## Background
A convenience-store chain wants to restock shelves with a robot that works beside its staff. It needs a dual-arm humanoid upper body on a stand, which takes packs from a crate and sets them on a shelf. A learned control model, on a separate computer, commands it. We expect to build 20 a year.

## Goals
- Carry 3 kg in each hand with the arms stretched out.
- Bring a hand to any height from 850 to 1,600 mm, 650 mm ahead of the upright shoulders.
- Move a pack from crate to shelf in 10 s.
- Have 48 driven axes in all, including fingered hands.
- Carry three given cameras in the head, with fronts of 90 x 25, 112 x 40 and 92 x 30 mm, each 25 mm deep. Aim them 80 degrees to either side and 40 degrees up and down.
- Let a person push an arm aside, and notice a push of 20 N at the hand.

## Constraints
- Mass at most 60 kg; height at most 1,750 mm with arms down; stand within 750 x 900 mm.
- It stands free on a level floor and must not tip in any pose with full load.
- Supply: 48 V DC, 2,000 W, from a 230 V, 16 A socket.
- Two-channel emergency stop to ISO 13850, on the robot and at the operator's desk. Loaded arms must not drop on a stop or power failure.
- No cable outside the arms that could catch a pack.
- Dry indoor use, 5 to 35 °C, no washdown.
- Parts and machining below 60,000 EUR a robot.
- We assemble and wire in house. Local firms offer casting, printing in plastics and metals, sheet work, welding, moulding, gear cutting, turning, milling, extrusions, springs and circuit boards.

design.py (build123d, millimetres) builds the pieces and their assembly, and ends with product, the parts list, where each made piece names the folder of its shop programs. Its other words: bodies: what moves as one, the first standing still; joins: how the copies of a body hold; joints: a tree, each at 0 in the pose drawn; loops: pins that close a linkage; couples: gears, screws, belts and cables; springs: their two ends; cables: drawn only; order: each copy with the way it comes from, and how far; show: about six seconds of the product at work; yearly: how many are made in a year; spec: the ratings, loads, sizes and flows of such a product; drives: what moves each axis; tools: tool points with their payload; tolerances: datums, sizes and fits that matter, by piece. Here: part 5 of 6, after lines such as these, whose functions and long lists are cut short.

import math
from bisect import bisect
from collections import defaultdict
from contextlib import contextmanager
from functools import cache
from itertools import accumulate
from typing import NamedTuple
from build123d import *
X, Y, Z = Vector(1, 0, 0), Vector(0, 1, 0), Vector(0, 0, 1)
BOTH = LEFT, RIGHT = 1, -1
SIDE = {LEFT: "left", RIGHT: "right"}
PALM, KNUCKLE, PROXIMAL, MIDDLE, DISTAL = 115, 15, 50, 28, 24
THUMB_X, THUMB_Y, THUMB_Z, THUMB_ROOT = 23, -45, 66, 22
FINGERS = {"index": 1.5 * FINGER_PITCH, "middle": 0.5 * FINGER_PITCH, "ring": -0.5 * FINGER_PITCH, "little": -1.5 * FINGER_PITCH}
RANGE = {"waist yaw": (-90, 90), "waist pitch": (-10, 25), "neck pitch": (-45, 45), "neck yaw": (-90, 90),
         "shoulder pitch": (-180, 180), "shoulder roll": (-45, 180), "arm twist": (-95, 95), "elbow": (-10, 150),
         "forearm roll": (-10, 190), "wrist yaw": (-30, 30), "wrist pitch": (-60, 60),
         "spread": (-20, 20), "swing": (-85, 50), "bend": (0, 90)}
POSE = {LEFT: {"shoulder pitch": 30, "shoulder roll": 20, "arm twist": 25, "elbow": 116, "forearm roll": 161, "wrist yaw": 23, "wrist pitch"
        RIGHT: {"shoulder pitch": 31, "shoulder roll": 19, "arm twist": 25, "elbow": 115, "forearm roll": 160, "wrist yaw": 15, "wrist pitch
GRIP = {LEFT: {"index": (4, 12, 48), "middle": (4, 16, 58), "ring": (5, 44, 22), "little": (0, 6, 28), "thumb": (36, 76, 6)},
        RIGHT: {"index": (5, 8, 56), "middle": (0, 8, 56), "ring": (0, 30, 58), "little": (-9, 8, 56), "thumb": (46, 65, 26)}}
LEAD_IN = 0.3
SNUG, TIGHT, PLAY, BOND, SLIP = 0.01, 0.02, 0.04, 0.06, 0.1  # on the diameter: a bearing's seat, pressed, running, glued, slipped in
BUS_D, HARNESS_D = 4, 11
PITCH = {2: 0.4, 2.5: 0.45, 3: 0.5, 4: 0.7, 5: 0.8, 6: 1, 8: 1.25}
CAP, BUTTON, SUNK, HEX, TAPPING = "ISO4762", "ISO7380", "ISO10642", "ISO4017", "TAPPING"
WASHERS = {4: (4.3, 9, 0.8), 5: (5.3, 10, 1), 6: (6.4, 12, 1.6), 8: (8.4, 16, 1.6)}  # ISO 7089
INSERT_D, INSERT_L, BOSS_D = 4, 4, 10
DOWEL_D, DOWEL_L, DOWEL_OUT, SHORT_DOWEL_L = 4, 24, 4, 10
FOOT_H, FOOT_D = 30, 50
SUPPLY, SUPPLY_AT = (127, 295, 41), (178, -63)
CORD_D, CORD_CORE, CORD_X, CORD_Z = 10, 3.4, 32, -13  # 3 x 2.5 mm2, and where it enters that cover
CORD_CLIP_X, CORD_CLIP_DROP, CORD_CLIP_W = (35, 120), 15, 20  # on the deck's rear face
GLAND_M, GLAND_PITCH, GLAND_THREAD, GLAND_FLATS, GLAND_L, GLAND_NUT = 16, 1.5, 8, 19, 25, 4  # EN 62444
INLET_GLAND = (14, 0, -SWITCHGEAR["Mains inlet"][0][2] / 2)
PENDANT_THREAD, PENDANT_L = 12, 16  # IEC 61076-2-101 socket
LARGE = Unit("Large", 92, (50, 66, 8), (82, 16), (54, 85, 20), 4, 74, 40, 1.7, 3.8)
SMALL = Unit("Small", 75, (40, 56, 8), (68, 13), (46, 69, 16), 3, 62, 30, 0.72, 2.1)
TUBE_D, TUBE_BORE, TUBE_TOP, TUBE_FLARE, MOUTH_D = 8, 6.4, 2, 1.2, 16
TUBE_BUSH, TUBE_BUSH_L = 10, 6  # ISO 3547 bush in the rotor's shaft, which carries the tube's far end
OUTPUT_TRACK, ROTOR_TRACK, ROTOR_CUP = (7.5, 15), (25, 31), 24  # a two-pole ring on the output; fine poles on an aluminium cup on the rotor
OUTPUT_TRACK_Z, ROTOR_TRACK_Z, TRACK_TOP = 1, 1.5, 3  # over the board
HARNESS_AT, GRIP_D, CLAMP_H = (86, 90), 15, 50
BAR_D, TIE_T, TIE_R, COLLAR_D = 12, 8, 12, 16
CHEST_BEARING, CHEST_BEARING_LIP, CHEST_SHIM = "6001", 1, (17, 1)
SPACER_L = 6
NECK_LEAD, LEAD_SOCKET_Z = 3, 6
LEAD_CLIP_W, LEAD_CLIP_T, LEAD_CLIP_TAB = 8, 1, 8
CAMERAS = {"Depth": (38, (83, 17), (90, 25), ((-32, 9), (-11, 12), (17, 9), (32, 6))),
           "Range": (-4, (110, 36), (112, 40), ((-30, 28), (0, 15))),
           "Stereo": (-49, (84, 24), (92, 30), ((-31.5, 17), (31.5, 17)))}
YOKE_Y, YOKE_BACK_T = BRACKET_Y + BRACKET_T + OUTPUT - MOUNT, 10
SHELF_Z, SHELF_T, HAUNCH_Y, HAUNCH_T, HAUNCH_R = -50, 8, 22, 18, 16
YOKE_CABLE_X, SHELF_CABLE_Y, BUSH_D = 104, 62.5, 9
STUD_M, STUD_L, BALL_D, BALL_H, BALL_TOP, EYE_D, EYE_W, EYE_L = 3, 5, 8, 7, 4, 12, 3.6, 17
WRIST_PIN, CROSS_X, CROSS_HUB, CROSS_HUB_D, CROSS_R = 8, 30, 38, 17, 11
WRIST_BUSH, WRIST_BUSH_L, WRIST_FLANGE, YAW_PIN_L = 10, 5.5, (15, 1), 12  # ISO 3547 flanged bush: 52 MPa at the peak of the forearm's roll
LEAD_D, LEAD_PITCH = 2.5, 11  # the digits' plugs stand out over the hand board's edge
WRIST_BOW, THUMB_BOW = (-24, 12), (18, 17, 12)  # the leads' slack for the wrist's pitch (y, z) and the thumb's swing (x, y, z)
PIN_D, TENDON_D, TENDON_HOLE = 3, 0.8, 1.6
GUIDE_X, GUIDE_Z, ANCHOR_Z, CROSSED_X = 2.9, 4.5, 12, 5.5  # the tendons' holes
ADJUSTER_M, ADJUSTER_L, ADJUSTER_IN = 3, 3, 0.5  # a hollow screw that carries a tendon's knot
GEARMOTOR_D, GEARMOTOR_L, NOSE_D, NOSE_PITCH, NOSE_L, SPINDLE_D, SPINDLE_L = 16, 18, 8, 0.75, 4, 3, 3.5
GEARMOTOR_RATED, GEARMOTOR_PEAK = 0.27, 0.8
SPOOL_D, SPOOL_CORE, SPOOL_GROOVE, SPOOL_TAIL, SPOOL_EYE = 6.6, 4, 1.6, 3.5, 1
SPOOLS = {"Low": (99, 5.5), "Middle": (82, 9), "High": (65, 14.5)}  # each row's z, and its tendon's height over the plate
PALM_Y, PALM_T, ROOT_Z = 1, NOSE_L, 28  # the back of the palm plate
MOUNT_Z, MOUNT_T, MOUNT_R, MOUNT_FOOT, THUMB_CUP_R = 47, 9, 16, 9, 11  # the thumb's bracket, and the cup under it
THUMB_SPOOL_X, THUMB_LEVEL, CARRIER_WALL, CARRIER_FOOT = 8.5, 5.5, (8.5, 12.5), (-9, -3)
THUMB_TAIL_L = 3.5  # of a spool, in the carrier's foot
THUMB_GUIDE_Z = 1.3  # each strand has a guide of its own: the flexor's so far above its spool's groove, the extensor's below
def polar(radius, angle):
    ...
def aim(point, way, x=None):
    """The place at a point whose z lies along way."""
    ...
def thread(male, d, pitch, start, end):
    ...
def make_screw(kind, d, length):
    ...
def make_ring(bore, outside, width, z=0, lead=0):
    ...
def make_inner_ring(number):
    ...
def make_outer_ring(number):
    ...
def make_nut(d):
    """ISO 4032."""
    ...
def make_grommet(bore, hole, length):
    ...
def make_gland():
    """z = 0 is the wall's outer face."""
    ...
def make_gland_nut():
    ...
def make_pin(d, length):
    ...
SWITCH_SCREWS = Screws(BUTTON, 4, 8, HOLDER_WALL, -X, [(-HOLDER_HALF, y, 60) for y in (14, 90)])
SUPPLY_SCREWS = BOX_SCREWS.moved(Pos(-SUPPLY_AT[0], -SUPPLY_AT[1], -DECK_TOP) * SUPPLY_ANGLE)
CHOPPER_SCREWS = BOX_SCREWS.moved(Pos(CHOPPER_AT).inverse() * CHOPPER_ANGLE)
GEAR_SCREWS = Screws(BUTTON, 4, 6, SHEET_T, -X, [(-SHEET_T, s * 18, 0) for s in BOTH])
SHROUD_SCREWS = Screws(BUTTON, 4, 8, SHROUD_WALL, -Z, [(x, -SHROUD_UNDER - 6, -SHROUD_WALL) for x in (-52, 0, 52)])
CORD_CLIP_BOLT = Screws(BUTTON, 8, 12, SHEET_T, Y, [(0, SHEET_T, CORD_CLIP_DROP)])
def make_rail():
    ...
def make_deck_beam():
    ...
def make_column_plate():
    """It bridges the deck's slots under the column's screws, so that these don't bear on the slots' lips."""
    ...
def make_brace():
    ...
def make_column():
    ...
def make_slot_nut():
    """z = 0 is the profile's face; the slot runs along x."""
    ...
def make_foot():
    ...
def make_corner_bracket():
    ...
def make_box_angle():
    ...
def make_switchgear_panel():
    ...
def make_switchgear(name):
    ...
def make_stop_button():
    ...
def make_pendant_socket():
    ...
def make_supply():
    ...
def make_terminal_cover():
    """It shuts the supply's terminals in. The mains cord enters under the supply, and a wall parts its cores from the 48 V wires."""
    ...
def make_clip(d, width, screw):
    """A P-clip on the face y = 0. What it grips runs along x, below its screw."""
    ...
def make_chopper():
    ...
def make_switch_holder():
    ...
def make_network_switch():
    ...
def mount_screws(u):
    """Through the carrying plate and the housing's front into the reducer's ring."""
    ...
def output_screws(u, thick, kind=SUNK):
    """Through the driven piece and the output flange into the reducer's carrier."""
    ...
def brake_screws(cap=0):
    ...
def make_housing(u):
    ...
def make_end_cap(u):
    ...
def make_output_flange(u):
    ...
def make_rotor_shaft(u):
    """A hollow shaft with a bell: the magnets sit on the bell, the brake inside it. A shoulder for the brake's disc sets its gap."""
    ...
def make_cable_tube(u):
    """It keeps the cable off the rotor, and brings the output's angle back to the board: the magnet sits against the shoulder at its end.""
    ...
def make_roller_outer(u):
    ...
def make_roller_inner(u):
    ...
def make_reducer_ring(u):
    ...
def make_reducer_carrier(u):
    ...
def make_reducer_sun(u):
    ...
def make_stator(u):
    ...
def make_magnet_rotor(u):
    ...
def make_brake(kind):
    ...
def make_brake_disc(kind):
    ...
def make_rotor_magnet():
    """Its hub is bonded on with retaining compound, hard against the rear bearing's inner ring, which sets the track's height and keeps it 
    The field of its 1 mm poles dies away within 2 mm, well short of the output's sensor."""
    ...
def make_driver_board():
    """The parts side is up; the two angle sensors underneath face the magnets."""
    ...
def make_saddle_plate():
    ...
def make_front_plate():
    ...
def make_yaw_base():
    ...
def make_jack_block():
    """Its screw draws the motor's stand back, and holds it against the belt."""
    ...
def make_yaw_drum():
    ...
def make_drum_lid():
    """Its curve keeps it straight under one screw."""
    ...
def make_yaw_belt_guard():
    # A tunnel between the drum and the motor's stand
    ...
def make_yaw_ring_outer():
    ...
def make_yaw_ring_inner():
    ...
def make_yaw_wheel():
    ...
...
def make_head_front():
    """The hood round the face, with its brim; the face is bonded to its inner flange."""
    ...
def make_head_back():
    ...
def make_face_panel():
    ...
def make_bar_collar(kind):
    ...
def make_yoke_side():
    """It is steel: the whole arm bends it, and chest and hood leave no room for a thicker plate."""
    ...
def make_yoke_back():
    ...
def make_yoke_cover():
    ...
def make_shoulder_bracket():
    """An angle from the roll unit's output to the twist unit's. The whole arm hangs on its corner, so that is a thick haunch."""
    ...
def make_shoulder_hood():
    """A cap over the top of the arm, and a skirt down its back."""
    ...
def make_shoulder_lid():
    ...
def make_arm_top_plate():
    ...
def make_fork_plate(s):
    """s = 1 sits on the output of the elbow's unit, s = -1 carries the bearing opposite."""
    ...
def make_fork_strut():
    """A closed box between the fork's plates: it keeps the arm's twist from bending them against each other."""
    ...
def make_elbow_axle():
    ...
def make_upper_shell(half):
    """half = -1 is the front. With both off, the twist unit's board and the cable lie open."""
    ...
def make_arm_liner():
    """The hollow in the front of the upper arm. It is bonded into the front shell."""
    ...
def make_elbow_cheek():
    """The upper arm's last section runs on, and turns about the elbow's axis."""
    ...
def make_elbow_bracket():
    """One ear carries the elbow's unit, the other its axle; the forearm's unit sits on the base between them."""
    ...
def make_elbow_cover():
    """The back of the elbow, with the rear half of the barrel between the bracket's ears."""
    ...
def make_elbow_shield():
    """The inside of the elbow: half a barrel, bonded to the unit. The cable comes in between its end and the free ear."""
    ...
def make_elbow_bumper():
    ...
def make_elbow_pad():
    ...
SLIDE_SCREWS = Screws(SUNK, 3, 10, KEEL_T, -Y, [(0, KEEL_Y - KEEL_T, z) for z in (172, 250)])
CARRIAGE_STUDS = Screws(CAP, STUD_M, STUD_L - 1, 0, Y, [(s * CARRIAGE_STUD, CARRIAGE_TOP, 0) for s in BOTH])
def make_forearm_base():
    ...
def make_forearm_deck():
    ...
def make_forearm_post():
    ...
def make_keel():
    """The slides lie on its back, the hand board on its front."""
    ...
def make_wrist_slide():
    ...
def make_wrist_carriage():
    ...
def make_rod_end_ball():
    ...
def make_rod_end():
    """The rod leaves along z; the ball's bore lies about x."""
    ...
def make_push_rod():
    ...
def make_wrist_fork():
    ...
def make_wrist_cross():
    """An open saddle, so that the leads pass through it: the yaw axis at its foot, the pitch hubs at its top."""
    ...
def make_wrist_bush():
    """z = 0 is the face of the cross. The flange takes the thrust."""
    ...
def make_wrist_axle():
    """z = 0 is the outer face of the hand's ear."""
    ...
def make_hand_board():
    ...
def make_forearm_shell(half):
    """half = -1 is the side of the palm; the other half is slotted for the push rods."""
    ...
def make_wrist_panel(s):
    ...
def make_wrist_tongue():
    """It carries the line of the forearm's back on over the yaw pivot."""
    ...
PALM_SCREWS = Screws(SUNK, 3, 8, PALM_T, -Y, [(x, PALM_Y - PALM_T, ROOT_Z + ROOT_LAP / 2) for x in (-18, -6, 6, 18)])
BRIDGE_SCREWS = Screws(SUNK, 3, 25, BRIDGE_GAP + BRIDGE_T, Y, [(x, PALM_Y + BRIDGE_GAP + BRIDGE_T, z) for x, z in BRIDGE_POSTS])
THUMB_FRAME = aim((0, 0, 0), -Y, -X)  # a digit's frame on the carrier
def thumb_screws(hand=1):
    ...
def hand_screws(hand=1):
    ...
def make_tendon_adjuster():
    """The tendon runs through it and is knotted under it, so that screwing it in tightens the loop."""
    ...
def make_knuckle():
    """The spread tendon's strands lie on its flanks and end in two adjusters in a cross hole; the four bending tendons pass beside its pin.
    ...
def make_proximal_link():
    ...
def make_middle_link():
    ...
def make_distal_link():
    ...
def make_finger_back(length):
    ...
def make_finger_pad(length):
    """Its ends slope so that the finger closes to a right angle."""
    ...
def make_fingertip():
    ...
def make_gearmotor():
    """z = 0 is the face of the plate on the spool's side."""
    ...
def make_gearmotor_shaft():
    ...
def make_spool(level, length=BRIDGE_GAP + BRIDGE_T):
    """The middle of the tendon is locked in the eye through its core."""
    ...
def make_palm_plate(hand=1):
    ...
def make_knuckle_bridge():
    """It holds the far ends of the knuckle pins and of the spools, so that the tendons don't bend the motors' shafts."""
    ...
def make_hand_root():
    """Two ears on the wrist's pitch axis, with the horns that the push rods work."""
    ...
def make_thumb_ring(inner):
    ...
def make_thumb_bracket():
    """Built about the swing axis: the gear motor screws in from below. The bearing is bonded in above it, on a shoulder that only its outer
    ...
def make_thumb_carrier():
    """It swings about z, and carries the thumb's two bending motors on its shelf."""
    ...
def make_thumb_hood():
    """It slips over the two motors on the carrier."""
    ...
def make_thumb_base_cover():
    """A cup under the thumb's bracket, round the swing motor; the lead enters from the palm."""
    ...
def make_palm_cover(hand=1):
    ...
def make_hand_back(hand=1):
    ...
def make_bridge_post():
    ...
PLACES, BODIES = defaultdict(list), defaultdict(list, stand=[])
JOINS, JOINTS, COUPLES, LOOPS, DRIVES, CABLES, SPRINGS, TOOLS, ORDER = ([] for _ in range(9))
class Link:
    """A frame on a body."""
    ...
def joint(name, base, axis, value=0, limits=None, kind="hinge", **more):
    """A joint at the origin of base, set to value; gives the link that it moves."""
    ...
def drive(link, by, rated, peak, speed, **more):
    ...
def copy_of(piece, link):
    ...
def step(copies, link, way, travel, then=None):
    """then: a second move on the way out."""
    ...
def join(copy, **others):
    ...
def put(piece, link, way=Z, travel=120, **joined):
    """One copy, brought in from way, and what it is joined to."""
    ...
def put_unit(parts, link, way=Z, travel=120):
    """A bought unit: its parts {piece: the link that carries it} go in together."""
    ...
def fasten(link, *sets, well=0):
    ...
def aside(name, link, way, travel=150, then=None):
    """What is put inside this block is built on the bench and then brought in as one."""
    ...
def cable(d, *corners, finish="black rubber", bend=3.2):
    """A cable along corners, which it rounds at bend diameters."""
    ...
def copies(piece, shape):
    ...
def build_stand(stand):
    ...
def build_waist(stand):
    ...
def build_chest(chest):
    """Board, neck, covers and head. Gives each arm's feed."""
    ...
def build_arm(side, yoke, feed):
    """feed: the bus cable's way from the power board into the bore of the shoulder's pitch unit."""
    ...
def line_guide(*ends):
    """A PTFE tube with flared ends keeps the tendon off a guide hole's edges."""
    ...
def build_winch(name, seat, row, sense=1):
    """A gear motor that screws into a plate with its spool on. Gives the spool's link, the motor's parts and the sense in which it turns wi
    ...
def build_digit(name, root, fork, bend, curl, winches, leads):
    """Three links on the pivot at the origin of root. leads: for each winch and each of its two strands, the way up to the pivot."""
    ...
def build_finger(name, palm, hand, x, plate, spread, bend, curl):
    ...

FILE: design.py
def build_thumb(name, palm, hand, swing, bend, curl):
    base = palm * Pos(hand * THUMB_X, THUMB_Y, 0)
    link = joint(f"{name} swing", base * Pos(0, 0, THUMB_Z), Z * -hand, swing, RANGE["swing"])
    shelf, core = SPOOLS["Low"][1], (SPOOL_CORE + TENDON_D) / 2
    sides = {"bend": -1, "curl": 1}
    guides = {(k, s): link * Pos(k * GUIDE_X, 0, shelf - THUMB_LEVEL - s * THUMB_GUIDE_Z) for k in BOTH for s in BOTH}
    with aside(name, palm, -Y, 60):
        bracket = put("Thumb bracket", base)
        motor = step([copy_of("Finger motor", base * Pos(0, 0, MOUNT_Z + NOSE_L)), copy_of("Finger motor shaft", link * Pos(0, 0, MOUNT_Z + NOSE_L - THUMB_Z))], base, -Z, 120)
        outer, inner = put_unit({"Thumb ring outer": base, "Thumb ring inner": link}, base, Z, 20)
        join(outer, glue=bracket)
        carrier = put("Thumb carrier", link, glue=motor[1])
        join(inner, glue=carrier)
        winches = [build_winch(f"{name} {job}", link * aim((k * THUMB_SPOOL_X, 0, shelf), -Z, X), "Thumb") for job, k in sides.items()]
        leads = [{s: [winch[0](*polar(s * core, k * (38 + 13 * s * k)), THUMB_LEVEL), guides[k, s](0, 1 - CARRIER_WALL[0], 0), guides[k, s](0, -CARRIER_WALL[1] - 1.5, 0)]
                  for s in BOTH} for k, winch in zip(sides.values(), winches)]
        put("Thumb hood", link, glue=winches[0][1][0])
        put("Thumb base cover", base, -Z, glue=bracket)
        build_digit(name, link * THUMB_FRAME * Pos(0, 0, THUMB_ROOT), carrier, bend, curl, winches, leads)
    fasten(palm, thumb_screws(hand))
    drive(link, motor, GEARMOTOR_RATED, GEARMOTOR_PEAK, 200)
    for guide in guides.values():
        line_guide(*(guide(0, -y, 0) for y in CARRIER_WALL))
    return link


def build_hand(side, palm):
    """Gives the palm plate, and the ends of the five leads from the forearm."""
    name, hand = SIDE[side], -side
    plate = put(f"Palm plate {name}", palm)
    put("Hand root", palm, -Z)
    fasten(palm, PALM_SCREWS)
    for mouth in BRIDGE_SCREWS.mouths:
        put("Bridge post", palm * aim(mouth, Y))
    put("Knuckle bridge", palm, Y)
    fasten(palm, BRIDGE_SCREWS)
    for finger, x in FINGERS.items():
        build_finger(f"{name} {finger}", palm, hand, hand * x, plate, *GRIP[side][finger])
    put(f"Palm cover {name}", palm, -Y, 35)
    thumb = build_thumb(f"{name} thumb", palm, hand, *GRIP[side]["thumb"])
    put(f"Hand back {name}", palm, Y)
    fasten(palm, hand_screws(hand), well=21)
    tab, rows = PALM_Y - NOSE_L - GEARMOTOR_L - 1.3, sorted(z for z, _ in SPOOLS.values())
    ends = []
    for x in sorted(FINGERS.values()):
        ends.append([palm(x / 3, -13, ROOT_Z + 6), palm(0.82 * x, tab, rows[0] - 21), palm(0.82 * x, tab, rows[0] - 8), palm(0.95 * x, tab, rows[0] - 2)])
        for near, far in zip(rows, rows[1:]):
            cable(LEAD_D, palm(x, tab, near + 2), palm(x, tab, far - 2))
    top, base = SPOOLS["Low"][1] + NOSE_L + GEARMOTOR_L + 1.4, palm * Pos(hand * THUMB_X, THUMB_Y, MOUNT_Z - GEARMOTOR_L - 1.5)
    beside = hand * LEAD_D / 2
    ends.insert(len(ends) * (hand > 0), [palm(hand * 15, -14, MOUNT_Z - GEARMOTOR_L - 3), base(-beside, 18, 0), base(-beside, 2, 0)])
    cable(LEAD_D, base(beside, 2, 0), base(beside, 18, 0), base(0, 18, GEARMOTOR_L + MOUNT_T + 5.5), thumb(hand * THUMB_BOW[0], *THUMB_BOW[1:]), thumb(0, 17, top), thumb(0, 2, top), thumb(THUMB_SPOOL_X - 2, 0, top))
    cable(LEAD_D, thumb(2 - THUMB_SPOOL_X, 0, top), thumb(THUMB_SPOOL_X - 2, 0, top))
    return plate, ends


def build_robot():
    stand = Link("stand", Location())
    build_stand(stand)
    chest, yokes = build_waist(stand)
    feeds = build_chest(chest)
    for side in BOTH:
        build_arm(side, yokes[side], feeds[side])


def reach(side, seconds, arm=None, grip=None, **trunk):
    move = {name.replace("_", " "): angle for name, angle in trunk.items()}
    move.update({f"{SIDE[side]} {name}": angle - POSE[side][name] for name, angle in zip(POSE[side], arm or ())})
    for digit, drawn in GRIP[side].items() if grip else ():
        wanted = (0, *grip[2:]) if digit == "thumb" else (0, *grip[:2])
        move.update({f"{SIDE[side]} {digit} {name}": a - b for name, a, b in zip(("swing" if digit == "thumb" else "spread", "bend", "curl"), wanted, drawn)})
    return {"move": move, "seconds": seconds}


def made(folder, material, finish):
    return {"folder": folder, "material": material, "finish": finish}


def bought(name, grams, finish="steel", material="steel", **more):
    return {"bought": name, "grams": grams, "finish": finish, "material": material, **more}


AL6061, AL6063, AL7075 = "aluminium 6061-T6", "aluminium 6063-T6", "aluminium 7075-T6"
STAINLESS, ALLOY_STEEL, DC01, NYLON, FR4 = "stainless steel 303", "alloy steel 42CrMo4", "steel DC01", "PA12", "FR4"
BLACK, GUNMETAL, SILVER, STEEL, GREEN = "black anodised aluminium", "dark grey anodised aluminium", "aluminium", "stainless steel", "green plastic"
WHITE, PALE, GREY, DARK, COAL = "#f2f2f4 paint", "#bebcc0 paint", "#8b909a paint", "#5e5e62 paint", "#121214 paint"
OPEN, SHUT = (8, 8, 10, 5), (36, 30, 30, 15)

if __name__ == "__main__":
    build_robot()
    assembly = Compound(children=[
        *copies("Rail", make_rail()),  # Rail
        *copies("Deck beam", make_deck_beam()),  # Deck beam
        *copies("Column", make_column()),  # Column
        *copies("Column plate", make_column_plate()),  # Column plate
        *copies("Brace", make_brace()),  # Brace
        *copies("Slot nut M8", make_slot_nut()),  # Slot nut M8
        *copies("Foot", make_foot()),  # Foot
        *copies("Washer M4", make_ring(*WASHERS[4])),  # Washer M4
        *copies("Washer M5", make_ring(*WASHERS[5])),  # Washer M5

        *copies("Washer M6", make_ring(*WASHERS[6])),  # Washer M6
        *copies("Washer M8", make_ring(*WASHERS[8])),  # Washer M8
        *copies("Corner bracket", make_corner_bracket()),  # Corner bracket
        *copies("Box angle", make_box_angle()),  # Box angle
        *copies("Switchgear panel", make_switchgear_panel()),  # Switchgear panel
        *copies("Supply", make_supply()),  # Supply
        *copies("Terminal cover", make_terminal_cover()),  # Terminal cover
        *copies("Cable gland", make_gland()),  # Cable gland
        *copies("Gland nut", make_gland_nut()),  # Gland nut
        *copies("Cord clip", make_clip(CORD_D, CORD_CLIP_W, CORD_CLIP_BOLT)),  # Cord clip
        *copies("Braking chopper", make_chopper()),  # Braking chopper
        *copies("Mains inlet", make_switchgear("Mains inlet")),  # Mains inlet
        *copies("Safety relay", make_switchgear("Safety relay")),  # Safety relay
        *copies("Fuse block", make_switchgear("Fuse block")),  # Fuse block
        *copies("Contactor", make_switchgear("Contactor")),  # Contactor
        *copies("Earth terminal", make_ring(4.3, 12, 1)),  # Earth terminal
        *copies("Stop button", make_stop_button()),  # Stop button
        *copies("Stop button nut", make_ring(22, 28, 5)),  # Stop button nut
        *copies("Pendant socket", make_pendant_socket()),  # Pendant socket
        *copies("Pendant socket nut", make_ring(PENDANT_THREAD, PENDANT_THREAD + 5, 3)),  # Pendant socket nut
        *copies("Switch holder", make_switch_holder()),  # Switch holder
        *copies("Network switch", make_network_switch()),  # Network switch
        *copies("Large housing", make_housing(LARGE)),  # Large housing
        *copies("Large end cap", make_end_cap(LARGE)),  # Large end cap
        *copies("Large output flange", make_output_flange(LARGE)),  # Large output flange
        *copies("Large rotor shaft", make_rotor_shaft(LARGE)),  # Large rotor shaft
        *copies("Large cable tube", make_cable_tube(LARGE)),  # Large cable tube
        *copies("Large roller outer", make_roller_outer(LARGE)),  # Large roller outer
        *copies("Large roller inner", make_roller_inner(LARGE)),  # Large roller inner
        *copies("Large stator", make_stator(LARGE)),  # Large stator
        *copies("Large rotor", make_magnet_rotor(LARGE)),  # Large rotor
        *copies("Small housing", make_housing(SMALL)),  # Small housing
        *copies("Small end cap", make_end_cap(SMALL)),  # Small end cap
        *copies("Small output flange", make_output_flange(SMALL)),  # Small output flange
        *copies("Small rotor shaft", make_rotor_shaft(SMALL)),  # Small rotor shaft
        *copies("Small cable tube", make_cable_tube(SMALL)),  # Small cable tube
        *copies("Small roller outer", make_roller_outer(SMALL)),  # Small roller outer
        *copies("Small roller inner", make_roller_inner(SMALL)),  # Small roller inner
        *copies("Small stator", make_stator(SMALL)),  # Small stator
        *copies("Small rotor", make_magnet_rotor(SMALL)),  # Small rotor
        *copies("Reducer 25 ring", make_reducer_ring(LARGE)),  # Reducer 25 ring
        *copies("Reducer 25 carrier", make_reducer_carrier(LARGE)),  # Reducer 25 carrier
        *copies("Reducer 25 sun", make_reducer_sun(LARGE)),  # Reducer 25 sun
        *copies("Reducer 40 ring", make_reducer_ring(LARGE)),  # Reducer 40 ring
        *copies("Reducer 40 carrier", make_reducer_carrier(LARGE)),  # Reducer 40 carrier
        *copies("Reducer 40 sun", make_reducer_sun(LARGE)),  # Reducer 40 sun
        *copies("Reducer 30 ring", make_reducer_ring(SMALL)),  # Reducer 30 ring
        *copies("Reducer 30 carrier", make_reducer_carrier(SMALL)),  # Reducer 30 carrier
        *copies("Reducer 30 sun", make_reducer_sun(SMALL)),  # Reducer 30 sun
        *copies("Reducer 37 ring", make_reducer_ring(SMALL)),  # Reducer 37 ring
        *copies("Reducer 37 carrier", make_reducer_carrier(SMALL)),  # Reducer 37 carrier
        *copies("Reducer 37 sun", make_reducer_sun(SMALL)),  # Reducer 37 sun
        *copies("Brake", make_brake("Brake")),  # Brake
        *copies("Brake disc", make_brake_disc("Brake")),  # Brake disc
        *copies("Large brake", make_brake("Large brake")),  # Large brake
        *copies("Large brake disc", make_brake_disc("Large brake")),  # Large brake disc
        *copies("Tube bush", make_ring(TUBE_D, TUBE_BUSH + TIGHT, TUBE_BUSH_L, lead=LEAD_IN)),  # Tube bush
        *copies("Rotor encoder magnet", make_rotor_magnet()),  # Rotor encoder magnet
        *copies("Output encoder magnet", make_ring(*OUTPUT_TRACK, TRACK_TOP - OUTPUT_TRACK_Z, OUTPUT_TRACK_Z)),  # Output encoder magnet
        *copies("Driver board", make_driver_board()),  # Driver board
        *copies("Bearing 688 outer", make_outer_ring("688")),  # Bearing 688 outer
        *copies("Bearing 688 inner", make_inner_ring("688")),  # Bearing 688 inner
        *copies("Bearing 6001 outer", make_outer_ring("6001")),  # Bearing 6001 outer
        *copies("Bearing 6001 inner", make_inner_ring("6001")),  # Bearing 6001 inner
        *copies("Bearing 6801 outer", make_outer_ring("6801")),  # Bearing 6801 outer
        *copies("Bearing 6801 inner", make_inner_ring("6801")),  # Bearing 6801 inner
        *copies("Bearing 6804 outer", make_outer_ring("6804")),  # Bearing 6804 outer
        *copies("Bearing 6804 inner", make_inner_ring("6804")),  # Bearing 6804 inner
        *copies("Dowel 4x24", make_pin(DOWEL_D, DOWEL_L)),  # Dowel 4x24
        *copies("Dowel 4x10", make_pin(DOWEL_D, SHORT_DOWEL_L)),  # Dowel 4x10
        *copies("Pin 3x14", make_pin(3, 14)),  # Pin 3x14
        *copies("Pin 3x24", make_pin(3, 24)),  # Pin 3x24
        *copies("Pin 8x12", make_pin(WRIST_PIN, YAW_PIN_L)),  # Pin 8x12
        *copies("Pin 8x24", make_pin(8, 24)),  # Pin 8x24
        *copies("Insert M3", make_ring(3, INSERT_D, INSERT_L, -INSERT_L)),  # Insert M3
        *copies("Nut M4", make_nut(4)),  # Nut M4
        *copies("Board spacer", make_ring(2.7, 5, SPACER_L)),  # Board spacer
        *copies("Saddle plate", make_saddle_plate()),  # Saddle plate
        *copies("Front plate", make_front_plate()),  # Front plate
        *copies("Yaw base", make_yaw_base()),  # Yaw base
        *copies("Yaw drum", make_yaw_drum()),  # Yaw drum
        *copies("Drum lid", make_drum_lid()),  # Drum lid
        *copies("Yaw belt guard", make_yaw_belt_guard()),  # Yaw belt guard
        *copies("Yaw ring outer", make_yaw_ring_outer()),  # Yaw ring outer
        *copies("Yaw ring inner", make_yaw_ring_inner()),  # Yaw ring inner
        *copies("Yaw wheel", make_yaw_wheel()),  # Yaw wheel
        *copies("Turntable", make_turntable()),  # Turntable
        *copies("Motor stand", make_motor_stand()),  # Motor stand
        *copies("Jack block", make_jack_block()),  # Jack block
        *copies("Yaw drive pulley", make_yaw_drive_pulley()),  # Yaw drive pulley
        *copies("Yaw belt", make_yaw_belt()),  # Yaw belt
        *copies("Yaw can", make_yaw_can()),  # Yaw can
        *copies("Hip can", make_hip_can()),  # Hip can
        *copies("Harness clamp", make_harness_clamp()),  # Harness clamp
        *copies("Hip cheek drive side", make_hip_cheek(RIGHT)),  # Hip cheek drive side
        *copies("Hip cheek free side", make_hip_cheek(LEFT)),  # Hip cheek free side
        *copies("Hip bar", make_hip_bar()),  # Hip bar
        *copies("Trunnion", make_trunnion()),  # Trunnion
        *copies("Spine plate drive side", make_spine_plate(RIGHT)),  # Spine plate drive side
        *copies("Spine plate free side", make_spine_plate(LEFT)),  # Spine plate free side
        *copies("Spine tube", make_spine_tube()),  # Spine tube
        *copies("Spine plug", make_spine_plug()),  # Spine plug
        *copies("Tie link", make_tie_link()),  # Tie link
        *copies("Tie bush", make_ring(BAR_D, BAR_D + 2 + 2 * TIGHT, TIE_T)),  # Tie bush
        *copies("Pivot bar", make_pivot_bar()),  # Pivot bar
        *copies("Long bar collar", make_bar_collar("Long")),  # Long bar collar
        *copies("Inner bar collar", make_bar_collar("Inner")),  # Inner bar collar
        *copies("Outer bar collar", make_bar_collar("Outer")),  # Outer bar collar
        *copies("Shim 12x17x1", make_ring(BAR_D + SLIP, *CHEST_SHIM)),  # Shim 12x17x1
        *copies("Balance spring", make_balance_spring()),  # Balance spring
        *copies("Waist cover front", make_waist_cover(-1)),  # Waist cover front
        *copies("Waist cover back", make_waist_cover(1)),  # Waist cover back
        *copies("Chest floor", make_chest_floor()),  # Chest floor
        *copies("Chest wall", make_chest_wall()),  # Chest wall
        *copies("Chest lug", make_chest_lug()),  # Chest lug
        *copies("Chest flank left", make_chest_flank(LEFT)),  # Chest flank left
        *copies("Chest flank right", make_chest_flank(RIGHT)),  # Chest flank right
        *copies("Power board", make_power_board()),  # Power board
        *copies("Chest front", make_chest_front()),  # Chest front
        *copies("Chest back", make_chest_back()),  # Chest back
        *copies("Belly", make_belly()),  # Belly
        *copies("Neck servo", make_servo()),  # Neck servo
        *copies("Neck servo horn", make_servo_horn()),  # Neck servo horn
        *copies("Neck cheek horn side", make_neck_cheek(RIGHT)),  # Neck cheek horn side
        *copies("Neck cheek free side", make_neck_cheek(LEFT)),  # Neck cheek free side
        *copies("Neck bracket", make_neck_bracket()),  # Neck bracket
        *copies("Neck cover", make_neck_cover()),  # Neck cover
        *copies("Camera carrier", make_camera_carrier()),  # Camera carrier
        *copies("Depth camera", make_camera("Depth")),  # Depth camera
        *copies("Range camera", make_camera("Range")),  # Range camera
        *copies("Stereo camera", make_camera("Stereo")),  # Stereo camera
        *copies("Head front", make_head_front()),  # Head front
        *copies("Head back", make_head_back()),  # Head back
        *copies("Face panel", make_face_panel()),  # Face panel
        *copies("Yoke side", make_yoke_side()),  # Yoke side
        *copies("Yoke back", make_yoke_back()),  # Yoke back
        *copies("Yoke cover", make_yoke_cover()),  # Yoke cover
        *copies("Wide grommet", make_grommet(MOUTH_D - 3, MOUTH_D, SHELF_T)),  # Wide grommet
        *copies("Harness grip", make_grommet(HARNESS_D, GRIP_D, 20)),  # Harness grip
        *copies("Harness clip", make_harness_clip()),  # Harness clip
        *copies("Lead clip", make_clip(2 * NECK_LEAD, LEAD_CLIP_W, LEAD_CLIP_SCREW)),  # Lead clip
        *copies("Cable grommet", make_grommet(BUSH_D - 2.5, BUSH_D, YOKE_BACK_T)),  # Cable grommet
        *copies("Shoulder bracket", make_shoulder_bracket()),  # Shoulder bracket
        *copies("Shoulder hood", make_shoulder_hood()),  # Shoulder hood
        *copies("Shoulder lid", make_shoulder_lid()),  # Shoulder lid
        *copies("Arm top plate", make_arm_top_plate()),  # Arm top plate
        *copies("Fork plate drive side", make_fork_plate(1)),  # Fork plate drive side
        *copies("Fork plate free side", make_fork_plate(-1)),  # Fork plate free side
        *copies("Fork strut", make_fork_strut()),  # Fork strut
        *copies("Elbow axle", make_elbow_axle()),  # Elbow axle
        *copies("Upper shell front", make_upper_shell(-1)),  # Upper shell front
        *copies("Upper shell back", make_upper_shell(1)),  # Upper shell back
        *copies("Arm liner", make_arm_liner()),  # Arm liner
        *copies("Elbow cheek", make_elbow_cheek()),  # Elbow cheek
        *copies("Elbow bracket", make_elbow_bracket()),  # Elbow bracket
        *copies("Elbow cover", make_elbow_cover()),  # Elbow cover
        *copies("Elbow shield", make_elbow_shield()),  # Elbow shield
        *copies("Elbow pad", make_elbow_pad()),  # Elbow pad
        *copies("Elbow bumper", make_elbow_bumper()),  # Elbow bumper
        *copies("Forearm base", make_forearm_base()),  # Forearm base
        *copies("Forearm post", make_forearm_post()),  # Forearm post
        *copies("Forearm deck", make_forearm_deck()),  # Forearm deck
        *copies("Keel", make_keel()),  # Keel
        *copies("Wrist slide", make_wrist_slide()),  # Wrist slide
        *copies("Wrist carriage", make_wrist_carriage()),  # Wrist carriage
        *copies("Rod end ball", make_rod_end_ball()),  # Rod end ball
        *copies("Rod end", make_rod_end()),  # Rod end
        *copies("Push rod", make_push_rod()),  # Push rod
        *copies("Hand board", make_hand_board()),  # Hand board
        *copies("Wrist fork", make_wrist_fork()),  # Wrist fork
        *copies("Wrist cross", make_wrist_cross()),  # Wrist cross
        *copies("Wrist bush", make_wrist_bush()),  # Wrist bush
        *copies("Wrist axle", make_wrist_axle()),  # Wrist axle
        *copies("Forearm shell front", make_forearm_shell(-1)),  # Forearm shell front
        *copies("Forearm shell back", make_forearm_shell(1)),  # Forearm shell back
        *copies("Wrist panel A", make_wrist_panel(1)),  # Wrist panel A
        *copies("Wrist panel B", make_wrist_panel(-1)),  # Wrist panel B
        *copies("Wrist tongue", make_wrist_tongue()),  # Wrist tongue
        *copies("Palm plate left", make_palm_plate(-1)),  # Palm plate left
        *copies("Palm cover left", make_palm_cover(-1)),  # Palm cover left
        *copies("Hand back left", make_hand_back(-1)),  # Hand back left
        *copies("Palm plate right", make_palm_plate(1)),  # Palm plate right
        *copies("Palm cover right", make_palm_cover(1)),  # Palm cover right
        *copies("Hand back right", make_hand_back(1)),  # Hand back right
        *copies("Hand root", make_hand_root()),  # Hand root
        *copies("Bridge post", make_bridge_post()),  # Bridge post
        *copies("Knuckle bridge", make_knuckle_bridge()),  # Knuckle bridge
        *copies("Finger motor", make_gearmotor()),  # Finger motor
        *copies("Finger motor shaft", make_gearmotor_shaft()),  # Finger motor shaft
        *copies("Low spool", make_spool(SPOOLS["Low"][1])),  # Low spool
        *copies("Middle spool", make_spool(SPOOLS["Middle"][1])),  # Middle spool
        *copies("High spool", make_spool(SPOOLS["High"][1])),  # High spool
        *copies("Thumb spool", make_spool(THUMB_LEVEL, SPOOLS["Low"][1] - CARRIER_FOOT[1] + THUMB_TAIL_L)),  # Thumb spool
        *copies("Tendon adjuster", make_tendon_adjuster()),  # Tendon adjuster
        *copies("Knuckle", make_knuckle()),  # Knuckle
        *copies("Proximal link", make_proximal_link()),  # Proximal link
        *copies("Middle link", make_middle_link()),  # Middle link
        *copies("Distal link", make_distal_link()),  # Distal link
        *copies("Long finger back", make_finger_back(PROXIMAL)),  # Long finger back
        *copies("Long finger pad", make_finger_pad(PROXIMAL)),  # Long finger pad
        *copies("Short finger back", make_finger_back(MIDDLE)),  # Short finger back
        *copies("Short finger pad", make_finger_pad(MIDDLE)),  # Short finger pad
        *copies("Fingertip", make_fingertip()),  # Fingertip
        *copies("Thumb bracket", make_thumb_bracket()),  # Thumb bracket
        *copies("Thumb ring outer", make_thumb_ring(False)),  # Thumb ring outer
        *copies("Thumb ring inner", make_thumb_ring(True)),  # Thumb ring inner
        *copies("Thumb carrier", make_thumb_carrier()),  # Thumb carrier
        *copies("Thumb hood", make_thumb_hood()),  # Thumb hood
        *copies("Thumb base cover", make_thumb_base_cover()),  # Thumb base cover
        *copies("Sunk screw M2x6", make_screw(SUNK, 2, 6)),  # Sunk screw M2x6
        *copies("Sunk screw M3x8", make_screw(SUNK, 3, 8)),  # Sunk screw M3x8
        *copies("Sunk screw M3x10", make_screw(SUNK, 3, 10)),  # Sunk screw M3x10
        *copies("Sunk screw M3x12", make_screw(SUNK, 3, 12)),  # Sunk screw M3x12
        *copies("Sunk screw M3x16", make_screw(SUNK, 3, 16)),  # Sunk screw M3x16
        *copies("Sunk screw M3x20", make_screw(SUNK, 3, 20)),  # Sunk screw M3x20
        *copies("Sunk screw M3x25", make_screw(SUNK, 3, 25)),  # Sunk screw M3x25
        *copies("Sunk screw M3x30", make_screw(SUNK, 3, 30)),  # Sunk screw M3x30
        *copies("Sunk screw M4x16", make_screw(SUNK, 4, 16)),  # Sunk screw M4x16
        *copies("Sunk screw M4x25", make_screw(SUNK, 4, 25)),  # Sunk screw M4x25
        *copies("Sunk screw M4x30", make_screw(SUNK, 4, 30)),  # Sunk screw M4x30
        *copies("Sunk screw M5x16", make_screw(SUNK, 5, 16)),  # Sunk screw M5x16
        *copies("Sunk screw M6x20", make_screw(SUNK, 6, 20)),  # Sunk screw M6x20
        *copies("Sunk screw M8x25", make_screw(SUNK, 8, 25)),  # Sunk screw M8x25
        *copies("Button screw M3x6", make_screw(BUTTON, 3, 6)),  # Button screw M3x6
        *copies("Button screw M3x10", make_screw(BUTTON, 3, 10)),  # Button screw M3x10
        *copies("Button screw M3x16", make_screw(BUTTON, 3, 16)),  # Button screw M3x16
        *copies("Button screw M3x25", make_screw(BUTTON, 3, 25)),  # Button screw M3x25
        *copies("Button screw M4x6", make_screw(BUTTON, 4, 6)),  # Button screw M4x6
        *copies("Button screw M4x8", make_screw(BUTTON, 4, 8)),  # Button screw M4x8
        *copies("Button screw M4x12", make_screw(BUTTON, 4, 12)),  # Button screw M4x12
        *copies("Button screw M5x20", make_screw(BUTTON, 5, 20)),  # Button screw M5x20
        *copies("Button screw M8x12", make_screw(BUTTON, 8, 12)),  # Button screw M8x12
        *copies("Button screw M8x16", make_screw(BUTTON, 8, 16)),  # Button screw M8x16
        *copies("Cap screw M2x5", make_screw(CAP, 2, 5)),  # Cap screw M2x5
        *copies("Cap screw M2.5x12", make_screw(CAP, 2.5, 12)),  # Cap screw M2.5x12
        *copies("Cap screw M3x6", make_screw(CAP, 3, 6)),  # Cap screw M3x6
        *copies("Cap screw M3x8", make_screw(CAP, 3, 8)),  # Cap screw M3x8
        *copies("Cap screw M3x12", make_screw(CAP, 3, 12)),  # Cap screw M3x12
        *copies("Cap screw M3x16", make_screw(CAP, 3, 16)),  # Cap screw M3x16
        *copies("Cap screw M4x8", make_screw(CAP, 4, 8)),  # Cap screw M4x8
        *copies("Cap screw M4x30", make_screw(CAP, 4, 30)),  # Cap screw M4x30
        *copies("Cap screw M4x40", make_screw(CAP, 4, 40)),  # Cap screw M4x40
        *copies("Cap screw M5x16", make_screw(CAP, 5, 16)),  # Cap screw M5x16
        *copies("Cap screw M5x20", make_screw(CAP, 5, 20)),  # Cap screw M5x20
        *copies("Cap screw M5x25", make_screw(CAP, 5, 25)),  # Cap screw M5x25
        *copies("Cap screw M5x35", make_screw(CAP, 5, 35)),  # Cap screw M5x35
        *copies("Cap screw M5x60", make_screw(CAP, 5, 60)),  # Cap screw M5x60
        *copies("Cap screw M8x20", make_screw(CAP, 8, 20)),  # Cap screw M8x20
        *copies("Cap screw M8x70", make_screw(CAP, 8, 70)),  # Cap screw M8x70
        *copies("Hex bolt M6x10", make_screw(HEX, 6, 10)),  # Hex bolt M6x10
        *copies("Hex bolt M8x50", make_screw(HEX, 8, 50)),  # Hex bolt M8x50
        *copies("Tapping screw 2.2x13", make_screw(TAPPING, 2.2, 13)),  # Tapping screw 2.2x13
    ])

product = {
    "name": "Dual-arm humanoid stocking robot",
    "yearly": 20,
    "pieces": {
        "Rail": made("rail", AL6063, BLACK),
        "Deck beam": made("deck_beam", AL6063, BLACK),
        "Column": made("column", AL6063, BLACK),
        "Column plate": made("column_plate", AL6061, BLACK),
        "Brace": made("brace", AL6063, BLACK),
        "Slot nut M8": bought("slot nut M8, slot 8", 11, "zinc steel", threads=[thread(False, 8, PITCH[8], (0, 0, -1), (0, 0, -11.5))]),
        "Foot": bought("levelling foot 50, M8 stud", 75, "#d9d2bd plastic", threads=[thread(True, 8, PITCH[8], (0, 0, FOOT_H), (0, 0, FOOT_H + 11))]),
        "Washer M4": {"bought": "ISO7089 M4"},
        "Washer M5": {"bought": "ISO7089 M5"},
        "Washer M6": {"bought": "ISO7089 M6"},
        "Washer M8": {"bought": "ISO7089 M8"},
        "Corner bracket": bought("die-cast corner bracket 40 x 40, slot 8", 45, "aluminium", "aluminium A380"),
        "Box angle": made("box_angle", DC01, "zinc steel"),
        "Switchgear panel": made("switchgear_panel", DC01, "black paint"),
        "Supply": bought("power supply RSP-2000-48, 100 to 240 V in, 48 V 42 A 2000 W, two fans", 1950, "aluminium", threads=SUPPLY_SCREWS.threads() + SHROUD_SCREWS.moved(Pos(0, SUPPLY[1], 0)).threads()),
        "Terminal cover": made("terminal_cover", "ABS V0", "black plastic"),
        "Cable gland": bought("nylon cable gland M16 x 1.5 with strain relief, for 5 to 10 mm", 7, "black plastic", "PA6", threads=[thread(True, GLAND_M, GLAND_PITCH, (0, 0, 0), (0, 0, -GLAND_THREAD))]),
        "Gland nut": bought("nylon lock nut M16 x 1.5", 0.6, "black plastic", "PA6", threads=[thread(False, GLAND_M, GLAND_PITCH, (0, 0, 0), (0, 0, GLAND_NUT))]),
        "Cord clip": bought("rubber-lined cord clamp DIN 3016, 10 x 20, hole 8.4", 12, "zinc steel"),
        "Braking chopper": bought("braking chopper 48 V, 55 V threshold, with 300 W resistor", 1150, "aluminium", threads=CHOPPER_SCREWS.threads()),
        "Mains inlet": bought("enclosed IEC C20 mains inlet 250 V 16 A with switch, fuse and filter", 160, "black plastic", threads=[*GEAR_SCREWS.threads(), thread(False, GLAND_M, GLAND_PITCH, INLET_GLAND, Vector(INLET_GLAND) + Z * (GLAND_THREAD + 3))]),
        "Safety relay": bought("two-channel safety relay, 48 V, two instant and two delayed outputs, monitored reset", 190, "yellow plastic", threads=GEAR_SCREWS.threads()),
        "Fuse block": bought("covered three-way fuse block 58 V, 30 A, 7.5 A and 2 A", 55, "black plastic", threads=GEAR_SCREWS.threads()),
        "Contactor": bought("DC contactor 60 V 50 A, coil 48 V", 330, "black plastic", threads=GEAR_SCREWS.threads()),
        "Earth terminal": bought("toothed earth ring terminal M4", 1, "zinc steel"),
        "Stop button": bought("emergency stop button 22 mm, two break contacts", 55, "red plastic", threads=[thread(True, 22, 1, (0, 0, 0), (0, 0, -12))]),
        "Stop button nut": bought("ring nut M22 x 1", 3, "black plastic", threads=[thread(False, 22, 1, (0, 0, 0), (0, 0, 5))]),
        "Pendant socket": bought("panel socket M12, 8 poles, 60 V", 14, threads=[thread(True, PENDANT_THREAD, 1, (0, 0, 0), (0, 0, -10))]),
        "Pendant socket nut": bought("ring nut M12 x 1", 2.5, threads=[thread(False, PENDANT_THREAD, 1, (0, 0, 0), (0, 0, 3))]),
        "Switch holder": made("switch_holder", NYLON, WHITE),
        "Network switch": bought("industrial Ethernet switch with CAN and USB gateway, 7 ports, 12 to 48 V", 420, "light grey paint", threads=SWITCH_SCREWS.threads()),
        "Large housing": made("large_housing", AL7075, BLACK),
        "Large end cap": made("large_end_cap", AL7075, BLACK),
        "Large output flange": made("large_output_flange", AL7075, SILVER),
        "Large rotor shaft": made("large_rotor_shaft", AL7075, SILVER),
        "Large cable tube": made("large_cable_tube", "stainless steel 304", STEEL),
        "Large roller outer": bought("sealed crossed roller bearing 50 x 66 x 8", 48),
        "Large roller inner": bought("sealed crossed roller bearing 50 x 66 x 8", 32),
        "Large stator": bought("frameless brushless motor 85 x 20, 48 V, 1.7 N m at 3.8 A, 3.8 N m at 8.5 A", 330, "copper"),
        "Large rotor": bought("frameless brushless motor 85 x 20, 48 V, 1.7 N m at 3.8 A, 3.8 N m at 8.5 A", 42),
        "Small housing": made("small_housing", AL7075, BLACK),
        "Small end cap": made("small_end_cap", AL7075, BLACK),
        "Small output flange": made("small_output_flange", AL7075, SILVER),
        "Small rotor shaft": made("small_rotor_shaft", AL7075, SILVER),
        "Small cable tube": made("small_cable_tube", "stainless steel 304", STEEL),
        "Small roller outer": bought("sealed crossed roller bearing 40 x 56 x 8", 38),
        "Small roller inner": bought("sealed crossed roller bearing 40 x 56 x 8", 27),
        "Small stator": bought("frameless brushless motor 69 x 16, 48 V, 0.72 N m at 2.5 A, 2.1 N m at 7.3 A", 150, "copper"),
        "Small rotor": bought("frameless brushless motor 69 x 16, 48 V, 0.72 N m at 2.5 A, 2.1 N m at 7.3 A", 25),
        "Reducer 25 ring": bought("compound planetary reducer 25:1, 82 x 16, hollow sun", 150, threads=mount_screws(LARGE).threads(LARGE.reducer[1])),
        "Reducer 25 carrier": bought("compound planetary reducer 25:1, 82 x 16, hollow sun", 140, threads=output_screws(LARGE, 0).threads(LARGE.reducer[1])),
        "Reducer 25 sun": bought("compound planetary reducer 25:1, 82 x 16, hollow sun", 15),
        "Reducer 40 ring": bought("compound planetary reducer 40:1, 82 x 16, hollow sun", 150, threads=mount_screws(LARGE).threads(LARGE.reducer[1])),
        "Reducer 40 carrier": bought("compound planetary reducer 40:1, 82 x 16, hollow sun", 140, threads=output_screws(LARGE, 0).threads(LARGE.reducer[1])),
        "Reducer 40 sun": bought("compound planetary reducer 40:1, 82 x 16, hollow sun", 15),
        "Reducer 30 ring": bought("compound planetary reducer 30:1, 68 x 13, hollow sun", 70, threads=mount_screws(SMALL).threads(SMALL.reducer[1])),
        "Reducer 30 carrier": bought("compound planetary reducer 30:1, 68 x 13, hollow sun", 68, threads=output_screws(SMALL, 0).threads(SMALL.reducer[1])),
        "Reducer 30 sun": bought("compound planetary reducer 30:1, 68 x 13, hollow sun", 12),
        "Reducer 37 ring": bought("compound planetary reducer 37:1, 68 x 13, hollow sun", 70, threads=mount_screws(SMALL).threads(SMALL.reducer[1])),
        "Reducer 37 carrier": bought("compound planetary reducer 37:1, 68 x 13, hollow sun", 68, threads=output_screws(SMALL, 0).threads(SMALL.reducer[1])),
        "Reducer 37 sun": bought("compound planetary reducer 37:1, 68 x 13, hollow sun", 12),
        "Brake": bought("spring-applied tooth brake 35, 24 V 5 W, holds 4.5 N m", 42, "blackened steel", threads=brake_screws().threads()),
        "Brake disc": bought("toothed brake ring 34 on a friction hub, slips at 2 N m", 12),
        "Large brake": bought("spring-applied tooth brake 43, 24 V 6 W, holds 8 N m", 72, "blackened steel", threads=brake_screws().threads()),
        "Large brake disc": bought("toothed brake ring 42 on a friction hub, slips at 3.6 N m", 20),
        "Tube bush": bought("plain bush 8 x 10 x 6, PTFE lined", 1.2, "bronze", "phosphor bronze"),
        "Rotor encoder magnet": bought("multipole encoder ring 25 x 31, 1 mm poles, on an aluminium hub", 5, "blackened steel", AL6061),
        "Output encoder magnet": bought("encoder magnet ring 7.5 x 15 x 2, NdFeB, magnetised across", 2, "blackened steel"),
        "Driver board": made("driver_board", FR4, GREEN),
        "Bearing 688 outer": {"bought": "BEARING 688"},
        "Bearing 688 inner": {"bought": "BEARING 688"},
        "Bearing 6001 outer": {"bought": "BEARING 6001"},
        "Bearing 6001 inner": {"bought": "BEARING 6001"},
        "Bearing 6801 outer": {"bought": "BEARING 6801"},
        "Bearing 6801 inner": {"bought": "BEARING 6801"},
        "Bearing 6804 outer": {"bought": "BEARING 6804"},
        "Bearing 6804 inner": {"bought": "BEARING 6804"},
        "Dowel 4x24": {"bought": "ISO2338 4x24"},
        "Dowel 4x10": {"bought": "ISO2338 4x10"},
        "Pin 3x14": {"bought": "ISO2338 3x14"},
        "Pin 3x24": {"bought": "ISO2338 3x24"},
        "Pin 8x12": {"bought": "ISO2338 8x12"},
        "Pin 8x24": {"bought": "ISO2338 8x24"},
        "Insert M3": {"bought": "INSERT M3x4"},
        "Nut M4": {"bought": "ISO4032 M4"},
        "Board spacer": bought("nylon spacer 2.7 x 5 x 6", 0.1, "white plastic", "PA6"),
        "Saddle plate": made("saddle_plate", AL6061, BLACK),
        "Front plate": made("front_plate", AL6061, BLACK),
        "Yaw base": made("yaw_base", AL6061, BLACK),
        "Yaw drum": made("yaw_drum", AL6061, BLACK),
        "Drum lid": made("drum_lid", NYLON, DARK),
        "Yaw belt guard": made("yaw_belt_guard", NYLON, COAL),
        "Yaw ring outer": bought("crossed roller bearing 55 x 120 x 15, eight 5.5 holes in each ring", 620, "blackened steel"),
        "Yaw ring inner": bought("crossed roller bearing 55 x 120 x 15, eight 5.5 holes in each ring", 380, "blackened steel"),
        "Yaw wheel": made("yaw_wheel", AL6061, SILVER),
        "Turntable": made("turntable", AL6061, BLACK),
        "Motor stand": made("motor_stand", AL6061, BLACK),
        "Jack block": made("jack_block", AL6061, BLACK),
        "Yaw drive pulley": made("yaw_drive_pulley", AL6061, SILVER),
        "Yaw belt": bought("polyurethane toothed belt 8MGT-480-21, carbon cord", 48, "black rubber", "rubber"),
        "Yaw can": made("yaw_can", NYLON, COAL),
        "Hip can": made("hip_can", NYLON, COAL),
        "Harness clamp": made("harness_clamp", AL6061, BLACK),
        "Hip cheek drive side": made("hip_cheek_drive_side", AL6061, BLACK),
        "Hip cheek free side": made("hip_cheek_free_side", AL6061, BLACK),
        "Hip bar": made("hip_bar", AL6061, BLACK),
        "Trunnion": made("trunnion", AL7075, BLACK),
        "Spine plate drive side": made("spine_plate_drive_side", AL6061, BLACK),
        "Spine plate free side": made("spine_plate_free_side", AL6061, BLACK),
        "Spine tube": made("spine_tube", AL6063, SILVER),
        "Spine plug": made("spine_plug", AL6061, SILVER),
        "Tie link": made("tie_link", AL6061, BLACK),
        "Tie bush": bought("plain bush 12 x 14 x 8, PTFE lined", 2.5, "bronze", "phosphor bronze"),
        "Pivot bar": made("pivot_bar", ALLOY_STEEL, "blackened steel"),
        "Long bar collar": made("long_bar_collar", "acetal (POM)", "black plastic"),
        "Inner bar collar": made("inner_bar_collar", "acetal (POM)", "black plastic"),
        "Outer bar collar": made("outer_bar_collar", "acetal (POM)", "black plastic"),
        "Shim 12x17x1": bought("shim ring 12 x 17 x 1", 0.9),
        "Balance spring": made("balance_spring", "spring steel", "blackened steel"),
        "Waist cover front": made("waist_cover_front", NYLON, GREY),
        "Waist cover back": made("waist_cover_back", NYLON, GREY),
        "Chest floor": made("chest_floor", AL6061, BLACK),
        "Chest wall": made("chest_wall", AL6061, BLACK),
        "Chest lug": made("chest_lug", AL6061, BLACK),
        "Chest flank left": made("chest_flank_left", AL7075, BLACK),
        "Chest flank right": made("chest_flank_right", AL7075, BLACK),
        "Power board": made("power_board", FR4, GREEN),
        "Chest front": made("chest_front", NYLON, WHITE),
        "Chest back": made("chest_back", NYLON, WHITE),
        "Belly": made("belly", NYLON, DARK),
        "Neck servo": bought("geared servo actuator 40 x 40, 24 V, 30:1, 3 N m, with driver and encoder", 150, "black paint", threads=SERVO_SCREWS.threads()),
        "Neck servo horn": bought("geared servo actuator 40 x 40, 24 V, 30:1, 3 N m, with driver and encoder", 20, threads=CARRIER_SCREWS.threads()),
        "Neck cheek horn side": made("neck_cheek_horn_side", AL6061, BLACK),
        "Neck cheek free side": made("neck_cheek_free_side", AL6061, BLACK),
        "Neck bracket": made("neck_bracket", AL6061, BLACK),
        "Neck cover": made("neck_cover", NYLON, DARK),
        "Camera carrier": made("camera_carrier", "aluminium 5052-H32", BLACK),
        "Depth camera": bought("stereo depth camera 90 x 25, USB 5 V", 72, "#26282c plastic", threads=camera_screws(CAMERAS["Depth"][0]).threads()),
        "Range camera": bought("time-of-flight and colour camera 112 x 40, USB 5 V", 210, "#26282c plastic", threads=camera_screws(CAMERAS["Range"][0]).threads()),
        "Stereo camera": bought("global-shutter stereo camera, 63 mm base, USB 5 V", 63, "#26282c plastic", threads=camera_screws(CAMERAS["Stereo"][0]).threads()),
        "Head front": made("head_front", NYLON, WHITE),
        "Head back": made("head_back", NYLON, WHITE),
        "Face panel": made("face_panel", NYLON, COAL),
        "Yoke side": made("yoke_side", ALLOY_STEEL, "blackened steel"),
        "Yoke back": made("yoke_back", AL7075, BLACK),
        "Yoke cover": made("yoke_cover", NYLON, COAL),
        "Wide grommet": bought("push-in cable grommet 13 x 16 x 8", 0.9, "black rubber", "rubber"),
        "Harness grip": bought("split cord grip grommet 11 x 15 x 20", 2.4, "black rubber", "rubber"),
        "Harness clip": bought("rubber-lined cord grip clip 11 x 12 with a centre tab", 7, "black rubber"),
        "Lead clip": bought("rubber-lined cable clamp 6 x 8, hole 3.4", 1.5, "zinc steel"),
        "Cable grommet": bought("push-in cable grommet 6.5 x 9 x 10", 0.4, "black rubber", "rubber"),
        "Shoulder bracket": made("shoulder_bracket", AL7075, BLACK),
        "Shoulder hood": made("shoulder_hood", NYLON, WHITE),
        "Shoulder lid": made("shoulder_lid", NYLON, WHITE),
        "Arm top plate": made("arm_top_plate", AL7075, BLACK),
        "Fork plate drive side": made("fork_plate_drive_side", AL7075, BLACK),
        "Fork plate free side": made("fork_plate_free_side", AL7075, BLACK),
        "Fork strut": made("fork_strut", AL6061, SILVER),
        "Elbow axle": made("elbow_axle", STAINLESS, STEEL),
        "Upper shell front": made("upper_shell_front", NYLON, WHITE),
        "Upper shell back": made("upper_shell_back", NYLON, WHITE),
        "Arm liner": made("arm_liner", NYLON, PALE),
        "Elbow cheek": made("elbow_cheek", NYLON, WHITE),
        "Elbow bracket": made("elbow_bracket", AL7075, BLACK),
        "Elbow cover": made("elbow_cover", NYLON, GREY),
        "Elbow shield": made("elbow_shield", NYLON, GREY),
        "Elbow pad": made("elbow_pad", NYLON, DARK),
        "Elbow bumper": bought("self-adhesive rubber bumper 19 x 5", 1.3, "black rubber", "rubber"),
        "Forearm base": made("forearm_base", AL7075, BLACK),
        "Forearm post": made("forearm_post", AL7075, SILVER),
        "Forearm deck": made("forearm_deck", AL7075, BLACK),
        "Keel": made("keel", AL7075, BLACK),

        "Wrist slide": bought("ball screw slide 6 x 2, stroke 94, with 36 mm brushless motor 24 V, multi-turn absolute encoder and spring-applied brake, 200 N at 1.6 A, 310 N at 2.5 A", 180, "aluminium", threads=SLIDE_SCREWS.threads()),
        "Wrist carriage": bought("ball screw slide 6 x 2, stroke 94, with 36 mm brushless motor 24 V, multi-turn absolute encoder and spring-applied brake, 200 N at 1.6 A, 310 N at 2.5 A", 25, threads=CARRIAGE_STUDS.threads(STUD_L + 2)),
        "Rod end ball": bought("rod end M3, ball 8 with collars", 2),
        "Rod end": bought("rod end M3, ball 8 with collars", 3, threads=[thread(False, STUD_M, PITCH[STUD_M], (0, 0, EYE_L), (0, 0, EYE_L - STUD_L - 3))]),
        "Push rod": made("push_rod", STAINLESS, STEEL),
        "Hand board": made("hand_board", FR4, GREEN),
        "Wrist fork": made("wrist_fork", AL7075, GUNMETAL),
        "Wrist cross": made("wrist_cross", AL7075, GUNMETAL),
        "Wrist bush": bought("flanged plain bush 8 x 10 x 5.5, PTFE lined", 1.7, "bronze", "phosphor bronze"),
        "Wrist axle": made("wrist_axle", ALLOY_STEEL, "blackened steel"),
        "Forearm shell front": made("forearm_shell_front", NYLON, WHITE),
        "Forearm shell back": made("forearm_shell_back", NYLON, WHITE),
        "Wrist panel A": made("wrist_panel_a", NYLON, PALE),
        "Wrist panel B": made("wrist_panel_b", NYLON, PALE),
        "Wrist tongue": made("wrist_tongue", NYLON, PALE),
        "Palm plate left": made("palm_plate_left", AL7075, SILVER),
        "Palm cover left": made("palm_cover_left", NYLON, "#969b96 paint"),
        "Hand back left": made("hand_back_left", NYLON, WHITE),
        "Palm plate right": made("palm_plate_right", AL7075, SILVER),
        "Palm cover right": made("palm_cover_right", NYLON, "#969b96 paint"),
        "Hand back right": made("hand_back_right", NYLON, WHITE),
        "Hand root": made("hand_root", AL7075, GUNMETAL),
        "Bridge post": made("bridge_post", AL6061, SILVER),
        "Knuckle bridge": made("knuckle_bridge", AL7075, SILVER),
        "Finger motor": bought("brushless gear motor 16 x 18, 12 V 0.5 A, 200:1, 0.27 N m, with encoder and bus driver", 18, "blackened steel", threads=[thread(True, NOSE_D, NOSE_PITCH, (0, 0, -NOSE_L), (0, 0, 0))]),
        "Finger motor shaft": bought("brushless gear motor 16 x 18, 12 V 0.5 A, 200:1, 0.27 N m, with encoder and bus driver", 0.35),
        "Low spool": made("low_spool", ALLOY_STEEL, "blackened steel"),
        "Middle spool": made("middle_spool", ALLOY_STEEL, "blackened steel"),
        "High spool": made("high_spool", ALLOY_STEEL, "blackened steel"),
        "Thumb spool": made("thumb_spool", ALLOY_STEEL, "blackened steel"),
        "Tendon adjuster": bought("vented set screw M3 x 3, bore 1, with a locking patch", 0.13, threads=[thread(True, ADJUSTER_M, PITCH[ADJUSTER_M], (0, 0, 0), (0, 0, -ADJUSTER_L))]),
        "Knuckle": made("knuckle", AL7075, SILVER),
        "Proximal link": made("proximal_link", AL7075, SILVER),
        "Middle link": made("middle_link", AL7075, SILVER),
        "Distal link": made("distal_link", AL7075, SILVER),
        "Long finger back": made("long_finger_back", NYLON, WHITE),
        "Long finger pad": made("long_finger_pad", NYLON, "#a09c98 paint"),
        "Short finger back": made("short_finger_back", NYLON, WHITE),
        "Short finger pad": made("short_finger_pad", NYLON, "#a09c98 paint"),
        "Fingertip": made("fingertip", "rubber NBR", "#9a9490 rubber"),
        "Thumb bracket": made("thumb_bracket", AL7075, SILVER),
        "Thumb ring outer": bought("crossed roller bearing 15 x 26 x 5", 7),
        "Thumb ring inner": bought("crossed roller bearing 15 x 26 x 5", 5),
        "Thumb carrier": made("thumb_carrier", AL7075, SILVER),
        "Thumb hood": made("thumb_hood", NYLON, PALE),
        "Thumb base cover": made("thumb_base_cover", NYLON, PALE),
        "Sunk screw M2x6": {"bought": "ISO10642 M2x6"},
        "Sunk screw M3x8": {"bought": "ISO10642 M3x8"},
        "Sunk screw M3x10": {"bought": "ISO10642 M3x10"},
        "Sunk screw M3x12": {"bought": "ISO10642 M3x12"},
        "Sunk screw M3x16": {"bought": "ISO10642 M3x16"},
        "Sunk screw M3x20": {"bought": "ISO10642 M3x20"},
        "Sunk screw M3x25": {"bought": "ISO10642 M3x25"},
        "Sunk screw M3x30": {"bought": "ISO10642 M3x30"},
        "Sunk screw M4x16": {"bought": "ISO10642 M4x16"},
        "Sunk screw M4x25": {"bought": "ISO10642 M4x25"},
        "Sunk screw M4x30": {"bought": "ISO10642 M4x30"},
        "Sunk screw M5x16": {"bought": "ISO10642 M5x16"},
        "Sunk screw M6x20": {"bought": "ISO10642 M6x20"},
        "Sunk screw M8x25": {"bought": "ISO10642 M8x25"},
        "Button screw M3x6": {"bought": "ISO7380 M3x6"},
        "Button screw M3x10": {"bought": "ISO7380 M3x10"},
        "Button screw M3x16": {"bought": "ISO7380 M3x16"},
        "Button screw M3x25": {"bought": "ISO7380 M3x25"},
        "Button screw M4x6": {"bought": "ISO7380 M4x6"},
        "Button screw M4x8": {"bought": "ISO7380 M4x8"},
        "Button screw M4x12": {"bought": "ISO7380 M4x12"},
        "Button screw M5x20": {"bought": "ISO7380 M5x20"},
        "Button screw M8x12": {"bought": "ISO7380 M8x12"},
        "Button screw M8x16": {"bought": "ISO7380 M8x16"},
        "Cap screw M2x5": {"bought": "ISO4762 M2x5"},
        "Cap screw M2.5x12": {"bought": "ISO4762 M2.5x12"},
        "Cap screw M3x6": {"bought": "ISO4762 M3x6"},
        "Cap screw M3x8": {"bought": "ISO4762 M3x8"},
        "Cap screw M3x12": {"bought": "ISO4762 M3x12"},
        "Cap screw M3x16": {"bought": "ISO4762 M3x16"},
        "Cap screw M4x8": {"bought": "ISO4762 M4x8"},
        "Cap screw M4x30": {"bought": "ISO4762 M4x30"},
        "Cap screw M4x40": {"bought": "ISO4762 M4x40"},
        "Cap screw M5x16": {"bought": "ISO4762 M5x16"},
        "Cap screw M5x20": {"bought": "ISO4762 M5x20"},
        "Cap screw M5x25": {"bought": "ISO4762 M5x25"},
        "Cap screw M5x35": {"bought": "ISO4762 M5x35"},
        "Cap screw M5x60": {"bought": "ISO4762 M5x60"},
        "Cap screw M8x20": {"bought": "ISO4762 M8x20"},
        "Cap screw M8x70": {"bought": "ISO4762 M8x70"},
        "Hex bolt M6x10": {"bought": "ISO4017 M6x10"},
        "Hex bolt M8x50": {"bought": "ISO4017 M8x50"},
        "Tapping screw 2.2x13": {"bought": "TAPPING 2.2x13"},
    },
    # Pieces that share several close pins are clamped to each other when the pins' holes are reamed
    "tolerances": {
        "together": [["Yoke side", "Yoke back"],
                     *([f"Chest flank {side}", "Chest floor"] for side in SIDE.values()),
                     *([f"Palm plate {side}", "Knuckle bridge"] for side in SIDE.values()),
                     *([piece, "Large output flange"] for piece in ("Yaw drive pulley", "Spine plate drive side", "Yoke side", "Shoulder bracket")),
                     *([piece, "Small output flange"] for piece in ("Shoulder bracket", "Fork plate drive side", "Elbow bracket"))],
    },
    "bodies": BODIES,
    "joins": JOINS,  # screws in metal, push rods and gear motors go in with medium threadlocker
    "joints": JOINTS,  # neighbouring fingers spread together, and the controller keeps the limbs off the trunk
    "loops": LOOPS,
    "couples": COUPLES,
    "drives": DRIVES,
    "springs": SPRINGS,
    "tools": TOOLS,
